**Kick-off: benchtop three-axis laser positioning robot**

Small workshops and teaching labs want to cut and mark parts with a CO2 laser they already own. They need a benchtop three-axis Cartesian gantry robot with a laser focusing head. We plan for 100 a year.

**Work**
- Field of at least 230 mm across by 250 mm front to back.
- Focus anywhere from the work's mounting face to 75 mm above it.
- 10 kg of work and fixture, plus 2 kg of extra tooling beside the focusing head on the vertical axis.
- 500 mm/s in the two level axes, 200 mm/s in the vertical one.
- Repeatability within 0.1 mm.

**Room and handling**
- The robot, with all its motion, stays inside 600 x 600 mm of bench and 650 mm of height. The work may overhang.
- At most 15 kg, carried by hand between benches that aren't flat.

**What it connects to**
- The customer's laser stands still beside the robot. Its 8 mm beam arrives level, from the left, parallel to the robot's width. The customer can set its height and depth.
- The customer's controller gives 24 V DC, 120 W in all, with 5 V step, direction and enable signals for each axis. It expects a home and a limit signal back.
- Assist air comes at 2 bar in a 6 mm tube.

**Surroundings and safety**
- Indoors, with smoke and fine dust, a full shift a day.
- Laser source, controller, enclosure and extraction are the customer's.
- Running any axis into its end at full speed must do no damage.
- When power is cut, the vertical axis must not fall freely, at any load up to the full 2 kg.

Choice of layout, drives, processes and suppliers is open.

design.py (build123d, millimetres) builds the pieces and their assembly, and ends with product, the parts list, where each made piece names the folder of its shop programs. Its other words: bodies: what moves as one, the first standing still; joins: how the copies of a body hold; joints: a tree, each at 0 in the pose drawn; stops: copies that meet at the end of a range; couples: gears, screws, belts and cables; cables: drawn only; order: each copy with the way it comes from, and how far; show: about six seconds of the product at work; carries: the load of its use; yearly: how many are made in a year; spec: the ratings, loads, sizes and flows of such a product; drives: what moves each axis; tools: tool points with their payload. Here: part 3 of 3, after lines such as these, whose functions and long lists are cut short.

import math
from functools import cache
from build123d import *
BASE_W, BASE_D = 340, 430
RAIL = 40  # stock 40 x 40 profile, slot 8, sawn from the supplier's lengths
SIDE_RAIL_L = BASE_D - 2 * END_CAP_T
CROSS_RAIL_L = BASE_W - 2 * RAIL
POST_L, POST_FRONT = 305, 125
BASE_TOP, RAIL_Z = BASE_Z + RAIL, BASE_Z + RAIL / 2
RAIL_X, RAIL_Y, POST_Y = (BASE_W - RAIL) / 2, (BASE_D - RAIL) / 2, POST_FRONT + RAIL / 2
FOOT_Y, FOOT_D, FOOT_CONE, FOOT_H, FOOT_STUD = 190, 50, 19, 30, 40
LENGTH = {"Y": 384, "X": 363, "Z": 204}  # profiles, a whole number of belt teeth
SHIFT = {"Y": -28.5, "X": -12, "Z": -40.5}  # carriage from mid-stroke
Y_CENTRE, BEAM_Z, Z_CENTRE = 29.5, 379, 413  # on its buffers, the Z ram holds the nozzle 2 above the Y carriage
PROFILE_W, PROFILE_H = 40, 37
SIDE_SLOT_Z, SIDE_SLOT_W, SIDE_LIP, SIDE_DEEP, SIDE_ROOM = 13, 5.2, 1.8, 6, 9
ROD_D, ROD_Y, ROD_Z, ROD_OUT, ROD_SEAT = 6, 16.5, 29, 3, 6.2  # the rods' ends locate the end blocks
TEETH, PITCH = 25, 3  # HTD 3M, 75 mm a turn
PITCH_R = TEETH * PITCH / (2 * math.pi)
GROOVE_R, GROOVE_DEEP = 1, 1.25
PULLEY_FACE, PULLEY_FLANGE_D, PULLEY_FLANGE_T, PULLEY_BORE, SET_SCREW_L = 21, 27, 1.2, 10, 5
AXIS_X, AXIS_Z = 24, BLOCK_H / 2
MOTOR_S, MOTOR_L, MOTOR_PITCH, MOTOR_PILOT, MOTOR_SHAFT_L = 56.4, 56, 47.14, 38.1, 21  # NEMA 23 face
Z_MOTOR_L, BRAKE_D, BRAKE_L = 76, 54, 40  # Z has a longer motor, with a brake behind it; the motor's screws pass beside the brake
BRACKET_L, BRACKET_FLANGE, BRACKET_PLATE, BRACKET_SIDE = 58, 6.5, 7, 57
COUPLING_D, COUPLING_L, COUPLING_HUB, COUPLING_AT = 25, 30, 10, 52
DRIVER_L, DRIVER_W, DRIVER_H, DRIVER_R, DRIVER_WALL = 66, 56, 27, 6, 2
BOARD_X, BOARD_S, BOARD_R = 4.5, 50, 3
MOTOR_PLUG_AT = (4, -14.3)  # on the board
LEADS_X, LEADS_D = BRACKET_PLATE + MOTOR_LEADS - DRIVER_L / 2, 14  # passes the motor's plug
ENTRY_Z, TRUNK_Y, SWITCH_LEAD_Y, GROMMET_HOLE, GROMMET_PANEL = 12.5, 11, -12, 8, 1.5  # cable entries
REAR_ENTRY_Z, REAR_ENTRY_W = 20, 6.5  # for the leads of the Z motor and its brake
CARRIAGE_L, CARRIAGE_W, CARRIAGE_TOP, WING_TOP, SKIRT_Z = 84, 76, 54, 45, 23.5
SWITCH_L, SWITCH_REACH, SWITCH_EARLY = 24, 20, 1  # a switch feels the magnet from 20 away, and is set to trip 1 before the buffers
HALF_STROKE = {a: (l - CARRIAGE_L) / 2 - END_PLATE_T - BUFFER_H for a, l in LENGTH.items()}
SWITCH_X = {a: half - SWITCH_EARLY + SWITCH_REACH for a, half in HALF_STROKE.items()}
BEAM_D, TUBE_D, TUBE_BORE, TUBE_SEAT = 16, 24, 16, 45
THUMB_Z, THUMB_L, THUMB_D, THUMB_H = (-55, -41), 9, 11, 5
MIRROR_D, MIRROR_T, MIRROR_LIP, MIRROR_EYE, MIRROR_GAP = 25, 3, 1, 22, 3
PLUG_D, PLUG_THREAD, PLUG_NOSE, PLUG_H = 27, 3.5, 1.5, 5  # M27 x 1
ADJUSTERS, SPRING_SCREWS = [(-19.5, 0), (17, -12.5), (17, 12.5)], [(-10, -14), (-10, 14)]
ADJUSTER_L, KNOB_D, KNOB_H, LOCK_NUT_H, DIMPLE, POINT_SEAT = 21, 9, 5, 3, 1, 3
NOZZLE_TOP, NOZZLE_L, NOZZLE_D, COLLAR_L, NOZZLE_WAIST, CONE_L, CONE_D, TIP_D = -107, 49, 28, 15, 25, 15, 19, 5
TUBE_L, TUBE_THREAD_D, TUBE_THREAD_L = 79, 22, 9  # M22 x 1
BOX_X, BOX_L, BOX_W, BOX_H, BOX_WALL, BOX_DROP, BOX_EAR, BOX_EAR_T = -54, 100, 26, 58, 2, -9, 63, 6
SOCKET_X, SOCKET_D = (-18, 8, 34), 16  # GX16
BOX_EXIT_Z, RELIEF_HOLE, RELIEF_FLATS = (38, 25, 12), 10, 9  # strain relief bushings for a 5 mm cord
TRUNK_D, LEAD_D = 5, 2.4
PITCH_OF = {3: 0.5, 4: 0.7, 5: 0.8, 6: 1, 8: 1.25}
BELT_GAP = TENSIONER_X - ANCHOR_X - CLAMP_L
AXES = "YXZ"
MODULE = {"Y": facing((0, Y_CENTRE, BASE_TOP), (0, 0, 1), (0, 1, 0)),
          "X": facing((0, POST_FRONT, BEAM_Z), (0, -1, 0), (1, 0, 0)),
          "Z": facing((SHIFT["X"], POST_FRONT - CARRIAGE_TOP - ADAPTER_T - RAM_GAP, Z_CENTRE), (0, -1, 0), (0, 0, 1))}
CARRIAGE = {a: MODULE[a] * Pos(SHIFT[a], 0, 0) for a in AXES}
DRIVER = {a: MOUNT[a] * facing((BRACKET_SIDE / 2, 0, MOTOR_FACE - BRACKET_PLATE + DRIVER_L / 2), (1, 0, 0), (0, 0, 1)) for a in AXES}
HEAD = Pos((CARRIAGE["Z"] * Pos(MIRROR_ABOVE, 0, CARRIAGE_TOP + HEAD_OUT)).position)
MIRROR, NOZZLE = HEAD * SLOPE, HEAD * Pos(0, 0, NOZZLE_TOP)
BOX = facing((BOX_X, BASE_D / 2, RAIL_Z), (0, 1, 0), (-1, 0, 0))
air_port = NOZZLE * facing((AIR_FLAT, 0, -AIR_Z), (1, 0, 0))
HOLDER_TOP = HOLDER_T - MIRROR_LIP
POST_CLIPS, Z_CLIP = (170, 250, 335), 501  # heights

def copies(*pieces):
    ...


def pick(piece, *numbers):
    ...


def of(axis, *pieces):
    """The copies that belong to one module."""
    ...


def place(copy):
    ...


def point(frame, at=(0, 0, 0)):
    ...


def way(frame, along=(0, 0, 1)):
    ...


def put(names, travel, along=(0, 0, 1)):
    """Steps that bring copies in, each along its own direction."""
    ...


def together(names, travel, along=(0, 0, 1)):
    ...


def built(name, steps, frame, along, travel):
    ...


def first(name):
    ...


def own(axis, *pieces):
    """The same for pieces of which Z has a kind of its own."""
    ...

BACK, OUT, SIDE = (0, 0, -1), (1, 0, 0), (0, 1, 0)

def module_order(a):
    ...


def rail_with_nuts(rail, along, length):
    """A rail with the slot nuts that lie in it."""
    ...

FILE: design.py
def frame_order():
    steps = rail_with_nuts("Cross rail-2", 0, CROSS_RAIL_L)
    for k, side in ((1, -1), (2, 1)):
        rail = rail_with_nuts(f"Side rail-{k}", 0, SIDE_RAIL_L) + put(pick("End cap", 2 * k - 1, 2 * k), 15)
        steps += built(f"side {k}", rail, Location(), (side, 0, 0), 30)
    steps += built("front", rail_with_nuts("Cross rail-1", 0, CROSS_RAIL_L), Location(), (0, -1, 0), 50)
    steps += put(copies("Gusset")[:4], 30, (1, 0, 1)) + [step for screw in copies("Gusset screw")[:8] for step in put([screw], 45)]
    for k in range(4):
        foot = [{"put": [copies(part)[k] for part in ("Foot stud", "Foot base", "Foot pad")]}] + put([copies("Foot lock nut")[k]], 40, BACK) + put([copies("Foot washer")[k]], 40, BACK)
        steps += built(f"foot {k + 1}", foot, Location(), BACK, 25)
    for k in (1, 2):
        post = rail_with_nuts(f"Post-{k}", 2, POST_L) + (put(copies("Post clip"), POST_L, OUT) if k == 2 else []) + put(pick("End cap", 4 + k), 15)  # the clips can also be twisted in later
        steps += built(f"post {k}", post, Location(), (0, 0, 1), 30)
    steps += put(copies("Gusset")[4:8], 30, (1, 0, 1)) + put(copies("Gusset screw")[8:16], 20)
    box = first("Connector box-1") + put(copies("Socket"), BOX_H + 15, BACK) + put(copies("Socket nut"), 15) + put(copies("Strain relief"), 12)
    return steps + put(copies("Handle"), 20) + built("connectors", box, BOX, (0, 0, 1), 20) + put(copies("Rail screw"), 45)


def head_order():
    holder = first("Mirror holder-1") + put(["Mirror-1"], 15) + put(["Mirror plug-1"], 15)
    for screw, nut in zip(copies("Adjuster"), copies("Lock nut")):
        holder += built(screw, first(screw) + put([nut], 20, BACK), MIRROR, (0, 0, 1), 20)
    housing = first("Mirror housing-1") + built("mirror", holder, MIRROR, (0, 0, 1), 15) + put(copies("Spring washer"), 15) + put(copies("Mirror spring"), 15) + put(copies("Spring screw"), 30)
    housing += put(["Guard tube-1"], TUBE_SEAT + 5, BACK) + put(copies("Thumb screw"), 12)
    nozzle = first("Nozzle-1") + put(["Lens-1"], 20) + put(["Lens seal-1"], 20) + together(["Air fitting-1", "Air collar-1"], 10)
    arm = first("Nozzle arm-1") + put(["Lens tube-1"], 20) + built("nozzle", nozzle, HEAD, BACK, 25)
    return (put(["Head bracket-1"], 15) + put(copies("Head screw"), 20) + built("head", housing, HEAD, (0, -1, 0), 20) + put(copies("Housing screw"), 15)
            + built("arm", arm, HEAD, BACK, TUBE_L) + put(copies("Arm screw"), 20))


order = (frame_order()
         + built("Y module", module_order("Y") + put(pick("Gusset", 9, 10), 20) + put(pick("Module screw", 1, 2), 20), MODULE["Y"], (0, 0, 1), 50) + put(pick("Gusset screw", 17, 18), 20)
         + built("X module", module_order("X") + put(pick("Gusset", 11, 12), 20) + put(pick("Module screw", 3, 4), 20), MODULE["X"], (0, 0, 1), 60) + put(pick("Gusset screw", 19, 20), 20)
         + put(copies("Beam bolt"), 40) + put(["Adapter-1"], 15) + put(copies("Adapter screw")[:4], 45)
         + built("Z module", module_order("Z"), MODULE["Z"], (0, 0, 1), 40) + put(copies("Adapter screw")[4:], 45) + head_order())

CARRIED = ("Carriage", "Magnet", "Roller hub", "Roller washer", "Roller screw", "Roller bush", "Eccentric bush", "Felt", "End plate", "End plate screw", "Tension screw", "Lock screw",
           "Belt anchor", "Belt tensioner", "Belt clamp", "Pressure plate", "Clamp screw")
STANDING = ("Switch", "End block", "Block screw", "Buffer", "Block cover", "Cover screw", "Bearing outer ring", "Bearing cap", "Cap screw", "Motor bracket", "Bracket screw", "Motor screw",
            "Driver base", "Standoff", "Base screw", "Thermal pad", "Driver board", "Driver grommet", "Driver screw")

HEAD_PIECES = ("Head bracket", "Head screw", "Mirror housing", "Housing screw", "Mirror holder", "Mirror", "Mirror plug", "Adjuster", "Lock nut", "Spring washer", "Mirror spring", "Spring screw", "Thumb screw",
               "Guard tube")
NOZZLE_PIECES = ("Nozzle arm", "Arm screw", "Lens tube", "Nozzle", "Lens", "Lens seal", "Air fitting", "Air collar")
# The Z carriage and the mirror are fast to the X carriage, and so stay on the beam. The ram takes lens and nozzle down to the work; Z counts downward.
STANDS_ON = {"Y": "frame", "X": "frame", "Z": "Z ram"}
CARRIAGE_ON = {"Y": "Y carriage", "X": "X carriage", "Z": "X carriage"}
LEAD = TEETH * PITCH
TORQUE = {"Y": (1.2, 2, 1.9), "X": (1.2, 2, 1.9), "Z": (1.9, 2.8, 2.4)}  # N m holding, at so many A; what the driver gives
PEAK_PULL = {a: math.floor(holding * given / amps * 1000 / PITCH_R) for a, (holding, amps, given) in TORQUE.items()}
SPEED = {"Y": 500, "X": 500, "Z": 200}
Z_WORK = 76  # the focus lies on a 3 mm sheet on the Y carriage

bodies = {"frame": ["Side rail-1"], "Y carriage": of("Y", *CARRIED),
          "X carriage": of("X", *CARRIED) + of("Z", *CARRIED) + copies("Adapter", "Adapter screw", "Dowel", *HEAD_PIECES),
          "Z ram": copies("Z profile", "Z rod", "Z belt", "Z motor caps", "Z motor stator", "Z brake", "Z driver cover", "Module clip", *NOZZLE_PIECES) + of("Z", *STANDING)}
joints, couples, stops, joins = [], [], [], []
for a in AXES:
    ends = (HALF_STROKE[a] - SHIFT[a], -HALF_STROKE[a] - SHIFT[a])
    stands, moves, along = (CARRIAGE_ON[a], STANDS_ON[a], (-1, 0, 0)) if a == "Z" else (STANDS_ON[a], CARRIAGE_ON[a], OUT)
    joints.append({"name": a, "type": "slide", "on": stands, "moves": moves, "at": point(CARRIAGE[a], (0, 0, ROD_Z)), "axis": way(MODULE[a], along), "range": sorted(ends)})
    for k, (name, shaft) in enumerate(((f"{a} rotor", *of(a, "Drive shaft")), (f"{a} idler", *of(a, "Idler shaft")))):
        pulley, rings = of(a, "Pulley")[k], of(a, "Bearing inner ring")[2 * k:2 * k + 2]
        bodies[name] = [shaft, pulley, of(a, "Pulley set screw")[k], *rings]
        joints.append({"name": name, "type": "hinge", "on": STANDS_ON[a], "moves": name, "at": point(place(pulley)), "axis": way(place(pulley), BACK)})
        joins += [[ring_, shaft, "press"] for ring_ in rings] + [[buffer, of(a, "End block")[k], "press"] for buffer in of(a, "Buffer")[2 * k:2 * k + 2]]
        stops.append({"joint": a, "at": ends[k], "between": [of(a, "End plate")[k], of(a, "Buffer")[2 * k]]})
    bodies[f"{a} rotor"] += of(a, "Coupling hub", "Coupling spider", "Coupling screw") + own(a, "Motor shaft")
    couples += [{"follows": f"{a} rotor", "drive": a, "ratio": 360 / LEAD, "between": [of(a, "Pulley")[0], of(a, "Belt clamp")[0]], "belt": f"{a} belt-1"},
                {"follows": f"{a} idler", "drive": f"{a} rotor", "between": of(a, "Pulley")[::-1], "belt": f"{a} belt-1"}]
    for k, tyre in enumerate(of(a, "Roller tyre")):
        name = f"{a} roller {k + 1}"
        bodies[name] = [tyre]
        joints.append({"name": name, "type": "hinge", "on": CARRIAGE_ON[a], "moves": name, "at": point(place(tyre)), "axis": way(place(tyre))})
    joins += [[hub, shaft, "clamp"] for hub, shaft in zip(of(a, "Coupling hub"), own(a, "Motor shaft") + of(a, "Drive shaft"))]
    joins += [[rod, f"{a} profile-1", "crimp"] for rod in copies(f"{a} rod")]
    joins += [[magnet, *of(a, "Carriage"), "glue"] for magnet in of(a, "Magnet")] + [[switch, f"{a} profile-1", "clamp"] for switch in of(a, "Switch")]
    joins += [[part, *own(a, "Driver cover"), "snap"] for part in of(a, "Driver grommet")] + [[*of(a, "Thermal pad", "Driver base"), "glue"]]
    joins += [[standoff, *of(a, "Driver base"), "press"] for standoff in of(a, "Standoff")]
joins += [[cap, rail, "press"] for cap, rail in zip(copies("End cap"), pick("Side rail", 1, 1, 2, 2) + copies("Post"))]
joins += [[dowel, carriage, "press"] for dowel, carriage in zip(copies("Dowel"), pick("Carriage", 2, 2, 3, 3))]
joins += [[part, "Connector box-1", "snap"] for part in copies("Strain relief")] + [[clip, "Post-2", "clamp"] for clip in copies("Post clip")] + [["Module clip-1", "Z profile-1", "clamp"]]


def via(body, frame, *points):
    return [[body, point(frame, at), way(frame, along)] for at, along in points]


def into_driver(a, y, plug_y):
    return via(STANDS_ON[a], DRIVER[a], ((-DRIVER_L / 2 - 4, y, ENTRY_Z), OUT), ((-DRIVER_L / 2 + 4, y, ENTRY_Z), OUT), ((BOARD_X - BOARD_S / 2 + 1, plug_y, ENTRY_Z - 1), OUT))


def trunk(a):
    world, up, left, k = Location(), (0, 0, 1), (-1, 0, 0), AXES.index(a)
    level, lane = BOX_EXIT_Z[k], BASE_D / 2 + BOX_EXIT_Z[k]
    run = via("frame", BOX, ((SOCKET_X[k] - 1, BOX_DROP, BOX_H - BOX_WALL - 13), (-1, 0, -0.4 * (k + 1))), *[((x, BOX_DROP, level), left) for x in (8.4 - BOX_L / 2, -6 - BOX_L / 2)])
    if a == "Y":
        run += via("frame", world, ((24, 265, 71), (1, 1, 0.8)), ((46, 285, 96), (1, 0.25, 0.7)))
    else:
        x = RAIL_X + (TRUNK_D / 2 + 0.1) * (1 if a == "X" else -1)
        run += via("frame", world, ((x - 32, lane, RAIL_Z + BOX_DROP), OUT), ((x, 224, 97), (0, -0.5, 1)), *[((x, POST_FRONT + RAIL + 5, h), up) for h in POST_CLIPS[:2 if a == "X" else 3]])
    if a == "X":
        run += via("frame", world, ((185, 168, 320), (1, -0.2, 0.8)), ((228, 142, 343), (0.6, -0.8, 0)))
    if a == "Z":
        run += via("frame", world, ((x + 6, 203, 368), (0.1, 1, -0.1)))  # free loop for the travel of X and Z
        clip, right = Z_CLIP - Z_CENTRE, (0, -1, 0)
        run += via("X carriage", MODULE["Z"], ((-44, 40, -205), (0.1, 1, 0)))
        run += via("Z ram", MODULE["Z"], ((clip - 10, 112, -170), (1, -0.1, 0.4)), ((clip + 42, 70, -70), (-0.3, -0.5, 1)), ((clip, 8, -5), right), ((clip, -14, -5), right))
    return {"d": TRUNK_D, "finish": "black rubber", "through": run + into_driver(a, TRUNK_Y, TRUNK_Y)}


def switch_lead(a, end):
    half, slot = LENGTH[a] / 2, -end * (PROFILE_W / 2 - 3.8)
    leave = half - 20
    run = [((end * SWITCH_X[a] + SWITCH_L / 2, slot, SIDE_SLOT_Z), OUT)]
    if end < 0:
        run += [((leave - 4, slot, SIDE_SLOT_Z), OUT), ((leave + 9, 24, SIDE_SLOT_Z), (1, 0.9, -0.3)), ((leave + 21, 27, 1), (0.7, -0.4, -1)),
                ((leave + 27, 10, -6), (0.2, -1, 0)), ((leave + (18 if a == "Z" else 36), -22, -5), (0, -1, 0))]
    elif a == "Z":
        run += [((half - 13, -25, SIDE_SLOT_Z), (0, -1, 0))]
    else:
        run += [((half - 9, -23, SIDE_SLOT_Z), (1, -0.9, -0.2)), ((half + 6, -35, -1), (1, -0.4, -0.6))]
    if a != "Z":
        run += [((half + 42, -40 - end * 1.5, -4), (1, 0, 0.2)), ((half + 57, -43 - end * 1.5, 14), (0.25, -0.3, 1))]
    home = -end if a == "Z" else end  # the ram homes upward, on its lower switch
    y = SWITCH_LEAD_Y + home * LEAD_D / 2
    return {"d": LEAD_D, "finish": "black rubber", "through": via(STANDS_ON[a], MODULE[a], *run) + into_driver(a, y, SWITCH_LEAD_Y + home * 3.2)}


def motor_lead(a):
    dx, dy = BOARD_X + MOTOR_PLUG_AT[0] - LEADS_X, MOTOR_PLUG_AT[1]
    bow = [((LEADS_X + dx * (1 - math.cos(t)) / 2, dy * (1 - math.cos(t)) / 2, 14 + 9.5 * math.sin(t)), (dx / 2 * math.sin(t), dy / 2 * math.sin(t), 9.5 * math.cos(t))) for t in (k * math.pi / 4 for k in range(5))]
    return {"d": LEAD_D, "finish": "red plastic", "through": via(STANDS_ON[a], DRIVER[a], ((LEADS_X, 0, -1), (0, 0, 1)), *bow)}


def rear_leads():
    """The leads of the Z motor and of its brake come out behind the driver, and turn back into its cover."""
    r, half = 9.5, math.sqrt(0.5)
    turn, motor_x, plug_x = r * half, LEADS_X + Z_MOTOR_L - MOTOR_L, BOARD_X + MOTOR_PLUG_AT[0]
    leads = []
    for side, x, z, finish in ((-1, motor_x, -1, "red plastic"), (1, motor_x + 14, (BRAKE_D - BRACKET_SIDE) / 2, "black rubber")):
        y, plug_y, bend = 1.5 * side, -side * MOTOR_PLUG_AT[1], (r - turn) * half
        run = [((x, y, z), (0, 0, 1)), ((x, y, REAR_ENTRY_Z - r), (0, 0, 1)), ((x - r + turn, y, REAR_ENTRY_Z - r + turn), (-1, 0, 1)), ((x - r, y, REAR_ENTRY_Z), (-1, 0, 0)),
               ((DRIVER_L / 2 - 5, y, REAR_ENTRY_Z), (-1, 0, 0)), ((plug_x + turn, plug_y - side * turn, 14 + r), (-1, side, 0)),
               ((plug_x + bend, plug_y - side * bend, 14 + turn), (-half, side * half, -1)), ((plug_x, plug_y, 14), (0, 0, -1))]
        leads.append({"d": LEAD_D, "finish": finish, "through": via(STANDS_ON["Z"], DRIVER["Z"], *run)})
    return leads


def made(name, material, finish, **more):
    return {name: {"folder": name.lower().replace(" ", "_"), "material": material, "finish": finish, **more}}


def bought(name, sold_as, material, finish, grams, **more):
    return {name: {"bought": sold_as, "material": material, "finish": finish, "grams": grams, **more}}


def thread(d, start, end, male=False, pitch=None):
    return {"male": male, "d": d, "pitch": pitch or PITCH_OF[d], "from": start if isinstance(start, list) else [0, 0, start], "to": end if isinstance(end, list) else [0, 0, end]}


PROFILE_ALLOY, PLATE_ALLOY, CLEAR, BLACK = "aluminium 6063-T6", "aluminium 6061-T6", "aluminium", "black anodised"
MOTOR = "NEMA stepper motor 23, 56 x 56, D shaft 8, 1.2 N m, 2 A"
Z_MOTOR = "NEMA stepper motor 23, 56 x 76, D shaft 8, 1.9 N m, 2.8 A, with power-off brake 24 V, 2 N m"
COUPLING = "clamping jaw coupling 25 x 30, bores 8 and 8, 5 N m"
ROLLER = "U-groove track roller SG15, 5 x 17 x 8, sealed"
FOOT = "levelling foot M8 x 40, base 50, rubber pad, 200 kg"
SOCKET = "GX aviation connector, 16 mm panel socket, 8 pins, 125 V, 5 A"
FITTING = "one-touch air fitting PC6-M5, 6 mm tube, 10 bar"
STANDARD = {"Beam bolt": "ISO4762 M6x35", "Rail screw": "ISO4762 M6x16", "Foot washer": "ISO7089 M8", "Foot lock nut": "ISO4032 M8",
            "Block screw": "ISO4762 M4x16", "Pulley set screw": "ISO4026 M4x5", "Bearing inner ring": "BEARING 608", "Bearing outer ring": "BEARING 608", "Cap screw": "ISO7380 M4x8",
            "Bracket screw": "ISO4762 M4x12", "Motor screw": "ISO4762 M4x12", "Base screw": "ISO7380 M3x8", "Standoff": "STANDOFF M3x6", "Magnet": "MAGNET 8x5", "Roller washer": "ISO7089 M5", "Roller screw": "ISO7380 M5x25",
            "End plate screw": "ISO4762 M3x10", "Tension screw": "ISO4762 M3x45", "Lock screw": "ISO4762 M3x35", "Clamp screw": "ISO4026 M3x10",
            "Coupling screw": "ISO4762 M3x10", "Dowel": "ISO2338 4x12", "Adapter screw": "ISO4762 M5x30", "Head screw": "ISO10642 M5x16",
            "Housing screw": "ISO4762 M4x12", "Arm screw": "ISO7380 M4x16", "Lens seal": "ORING 17x1.5"}
BLACK_SCREWS = {"Cover screw": "ISO7380 M3x8", "Driver screw": "ISO10642 M3x25", "Spring screw": "ISO4762 M3x25", "Spring washer": "ISO7089 M3"}

pieces = {name: {"bought": size} | ({"finish": "stainless steel"} if "screw" in name or "bolt" in name else {}) for name, size in STANDARD.items()} | {name: {"bought": size, "finish": "blackened steel"} for name, size in BLACK_SCREWS.items()}
for entry in [
    *[made(name, PROFILE_ALLOY, CLEAR) for name in ("Side rail", "Cross rail", "Post")],
    *[made(f"{a} profile", PROFILE_ALLOY, CLEAR, set=True) for a in AXES],
    *[made(f"{a} rod", "hardened shaft steel", "ground steel") for a in AXES],
    *[made(name, PLATE_ALLOY, BLACK) for name in ("End block", "Bearing cap", "Motor bracket", "Carriage", "Adapter", "Head bracket", "Mirror housing", "Guard tube", "Nozzle arm")],
    *[made(name, "aluminium 5052-H32", BLACK) for name in ("End plate", "Driver base")],
    *[made(name, PLATE_ALLOY, CLEAR) for name in ("Belt anchor", "Belt tensioner", "Belt clamp")],
    *[made(name, "steel C45", "ground steel") for name in ("Drive shaft", "Idler shaft")],
    *[made(name, "stainless steel 303", "stainless steel") for name in ("Roller bush", "Eccentric bush")],
    *[made(name, "PA12", "#2e2a2a plastic") for name in ("Driver cover", "Z driver cover", "Connector box")],
    made("Pressure plate", "stainless steel 304", "stainless steel"),
    made("Block cover", "ABS", "black plastic"),
    made("Felt", "felt", "dark grey felt"),
    made("Driver board", "FR4", "green plastic"),
    made("Mirror spring", "stainless steel 304", "stainless steel"),
    made("Mirror holder", PLATE_ALLOY, BLACK, threads=[thread(PLUG_D, HOLDER_TOP, HOLDER_TOP - PLUG_THREAD - 1, pitch=1), *[thread(4, [x, y, HOLDER_TOP], [x, y, -MIRROR_LIP], pitch=0.5) for x, y in ADJUSTERS]]),
    made("Mirror plug", PLATE_ALLOY, BLACK, threads=[thread(PLUG_D, PLUG_NOSE, PLUG_H, True, 1)]),
    made("Adjuster", "brass C360", "brass", threads=[thread(4, 0.5, ADJUSTER_L - 2, True, 0.5)]),
    made("Lock nut", "brass C360", "brass", threads=[thread(4, 0, LOCK_NUT_H, pitch=0.5)]),
    made("Thumb screw", "brass C360", "brass", threads=[thread(4, 0, THUMB_L - 2, True)]),
    made("Lens tube", PLATE_ALLOY, BLACK, threads=[thread(TUBE_THREAD_D, 2.5 - TUBE_THREAD_L, -2, True, 1)]),
    made("Nozzle", PLATE_ALLOY, BLACK, threads=[thread(TUBE_THREAD_D, 0, 1.5 - TUBE_THREAD_L, pitch=1)]),
    bought("End cap", "end cap for profile 40 x 40, slot 8", "PA6", "black plastic", 5),
    bought("Gusset", "die-cast corner bracket for profile 40, 38 x 38 x 35", "die-cast aluminium", CLEAR, 38),
    bought("Handle", "bow handle for profile, holes 150 apart, nylon", "PA6", "black plastic", 50),
    *[bought(name, f"hex flange bolt M6 x {length}, class 8.8, zinc plated, DIN 6921", "steel, class 8.8", "zinc steel", grams, threads=[thread(6, -2, -length, True)])
      for name, length, grams in (("Gusset screw", 16, 8.2), ("Module screw", 12, 7.5))],
    *[bought(name, "T-slot nut for profile, slot 8, M6, drop-in with ball, steel", "mild steel", "zinc steel", 13.8, threads=[thread(6, 1.2, -6.4)]) for name in ("Gusset nut", "Rail nut")],
    bought("Foot slot nut", "T-slot nut for profile, slot 8, M8, drop-in with ball, steel", "mild steel", "zinc steel", 12.6, threads=[thread(8, 1.2, -6.4)]),
    bought("Module nut", "T-slot nut for profile, slot 6, low, M6, with ball, steel", "mild steel", "zinc steel", 5.4, threads=[thread(6, 0.9, -4.4)]),
    bought("Foot pad", FOOT, "rubber", "black rubber", 4),
    bought("Foot base", FOOT, "PA6", "black plastic", 20),
    bought("Foot stud", FOOT, "zinc steel", "zinc steel", 34, threads=[thread(8, FOOT_H, FOOT_H + FOOT_STUD, True)]),
    bought("Socket", SOCKET, "zinc alloy, nickel plated", "nickel", 11.7, threads=[thread(SOCKET_D, 0, 11.5, True, 1)]),
    bought("Socket nut", "panel nut M16 x 1", "brass", "nickel", 1.4, threads=[thread(SOCKET_D, 0, 2, pitch=1)]),
    bought("Strain relief", "strain relief bushing, hole 10 x 9, round cord 5", "PA6", "black plastic", 1),
    bought("Driver grommet", "rubber grommet for an 8 mm hole, 8 x 5, 1.5 mm panel", "rubber", "black rubber", 0.5),
    bought("Post clip", "twist-in cable clip for slot 8, with tie", "PA6", "black plastic", 1.5),
    bought("Module clip", "twist-in cross cable clip for slot 6, with tie", "PA6", "black plastic", 1),
    *[bought(f"{a} belt", f"timing belt HTD 3M, 20 wide, polyurethane with steel cords, open, {2 * (LENGTH[a] + 2 * AXIS_X) + LEAD - BELT_GAP:g} long", "TPU", "#3a3638 rubber",
             round(0.12 * LENGTH[a] + 10), flexible=True) for a in AXES],
    bought("Switch", "magnetic proximity switch, drop-in for a 5 mm T-slot, 2 mT, NPN, 5 to 30 V, with clamp screw", "PA6", "black plastic", 3),
    bought("Buffer", "push-in polyurethane buffer 8 x 7.5, 90 Shore A, for a 4 mm hole", "TPU", "black rubber", 0.5),
    bought("Pulley", "timing pulley HTD 3M, 25 teeth, 20 mm belt, bore 10 H7, hubless", "aluminium 6061", CLEAR, 20, threads=[thread(4, [0, PULLEY_BORE / 2, 0], [0, PITCH_R - GROOVE_DEEP, 0])]),
    bought("Coupling hub", COUPLING, "aluminium 6061", "#c8203c paint", 14, threads=[thread(3, [8, -0.4, COUPLING_HUB], [8, -9, COUPLING_HUB])]),
    bought("Coupling spider", COUPLING, "TPU", "#e0405a plastic", 3),
    bought("Motor caps", MOTOR, "die-cast aluminium", CLEAR, 130),
    bought("Z motor caps", Z_MOTOR, "die-cast aluminium", "black paint", 130),
    bought("Motor stator", MOTOR, "laminated steel", "black paint", 561),
    bought("Z motor stator", Z_MOTOR, "laminated steel", "black paint", 901),
    bought("Motor shaft", MOTOR, "stainless steel 303", "ground steel", 9.4),
    bought("Z motor shaft", Z_MOTOR, "stainless steel 303", "ground steel", 9.4),
    bought("Z brake", Z_MOTOR, "mild steel", "black paint", 500),
    bought("Thermal pad", "thermal gap pad 18 x 18 x 3.5, 3 W/mK, self-adhesive", "silicone", "grey rubber", 3),
    bought("Roller tyre", ROLLER, "bearing steel 100Cr6", "ground steel", 7),
    bought("Roller hub", ROLLER, "bearing steel 100Cr6", "ground steel", 2),
    bought("Mirror", "CO2 laser mirror 25 x 3, gold on silicon", "glass", "gold", 3.4),
    bought("Lens", "CO2 laser lens 20 mm, plano-convex, f 50.8 mm, zinc selenide", "glass", "clear", 3.8),
    bought("Air fitting", FITTING, "brass", "nickel", 9, threads=[thread(5, 0, -4, True)]),
    bought("Air collar", FITTING, "pom", "#3c50d8 plastic", 0.3),
]:
    pieces |= entry

# Supply: the controller's cabinet gives 24 V, 5 A in all and up to 2 A an axis, through the relay of its stop button, which so cuts all three drives. Each axis has one
#   8-pin socket at the base: 24 V, 0 V, STEP, DIR, ENABLE, their common (5 V, 2 to 10 mA each, opto-isolated), HOME and LIMIT (open collector, 5 V).
# Each socket's trunk cable (2 x 0.22 + 6 x 0.14 mm2, fine-stranded PUR for constant flexing) ends in the keyed plug J1 of that axis's driver board: fuse 2 A,
#   blocking diode, 26 V suppressor (42 V at most, on parts for 48 V and more), DRV8452 chopper, 16 microsteps, 1.9 A a phase, 1.15 A from half a second after the last step (Z: 2.4 and 1.45 A).
# Each motor's four leads end in J4 of its board, and the Z brake's two in J5. Each switch (24 V, 10 mA) has a three-core lead to J2 (home) or J3 (limit), passed on to J1; a chopper fault pulls LIMIT low too.
# 5 V, 2 mA for the logic comes from a regulator on each board. There is no encoder. Relay K1 (24 V, 8 mA) of each board drops and shorts both
#   windings when the 24 V or ENABLE goes or the chopper faults: all axes are braked. The Z motor's own brake (24 V, 0.5 A at most) is fed along with K1, and closes as K1 drops.
cables = [cable for a in AXES for cable in (trunk(a), switch_lead(a, 1), switch_lead(a, -1), *(rear_leads() if a == "Z" else [motor_lead(a)]))]

product = {
    "name": "Three-axis Cartesian gantry robot with laser head",
    "yearly": 100,
    "pieces": pieces,
    "bodies": bodies,
    "joins": joins,
    "joints": joints,
    "stops": stops,
    "couples": couples,
    "drives": [{"joint": a, "by": own(a, "Motor stator", "Motor shaft"), "rated": PEAK_PULL[a] / 2, "peak": PEAK_PULL[a], "speed": SPEED[a], "brake": a == "Z"} for a in AXES],
    "tools": [{"on": "Nozzle-1", "at": point(NOZZLE, (0, 0, -NOZZLE_L)), "payload_kg": 2}, {"on": "Carriage-1", "at": point(CARRIAGE["Y"], (0, 0, CARRIAGE_TOP)), "payload_kg": 10}],
    "carries": [{"on": ["Carriage-1"], "newtons": 100}],
    "cables": cables,
    "order": order,
    "show": [{"move": {"X": -105, "Y": -100}, "seconds": 0.9}, {"move": {"Z": Z_WORK}, "seconds": 0.8},
             {"move": {"X": 130}, "seconds": 1}, {"move": {"Y": 130}, "seconds": 1}, {"move": {"X": -105}, "seconds": 1}, {"move": {"Y": -100}, "seconds": 1},
             {"move": {"Z": 0}, "seconds": 0.7}, {"move": {"X": 0, "Y": 0}, "seconds": 0.8}],
    "spec": {"grams": 14500,
             "volts": 24, "watts": 120, "mates": [["Motor bracket-1", "NEMA 23"]],
             "flows": [{"of": "air", "bar": 2, "in": point(air_port, (0, 0, 10)), "out": point(NOZZLE, (0, 0, 1 - NOZZLE_L)), "bore": 2.5}]},
}
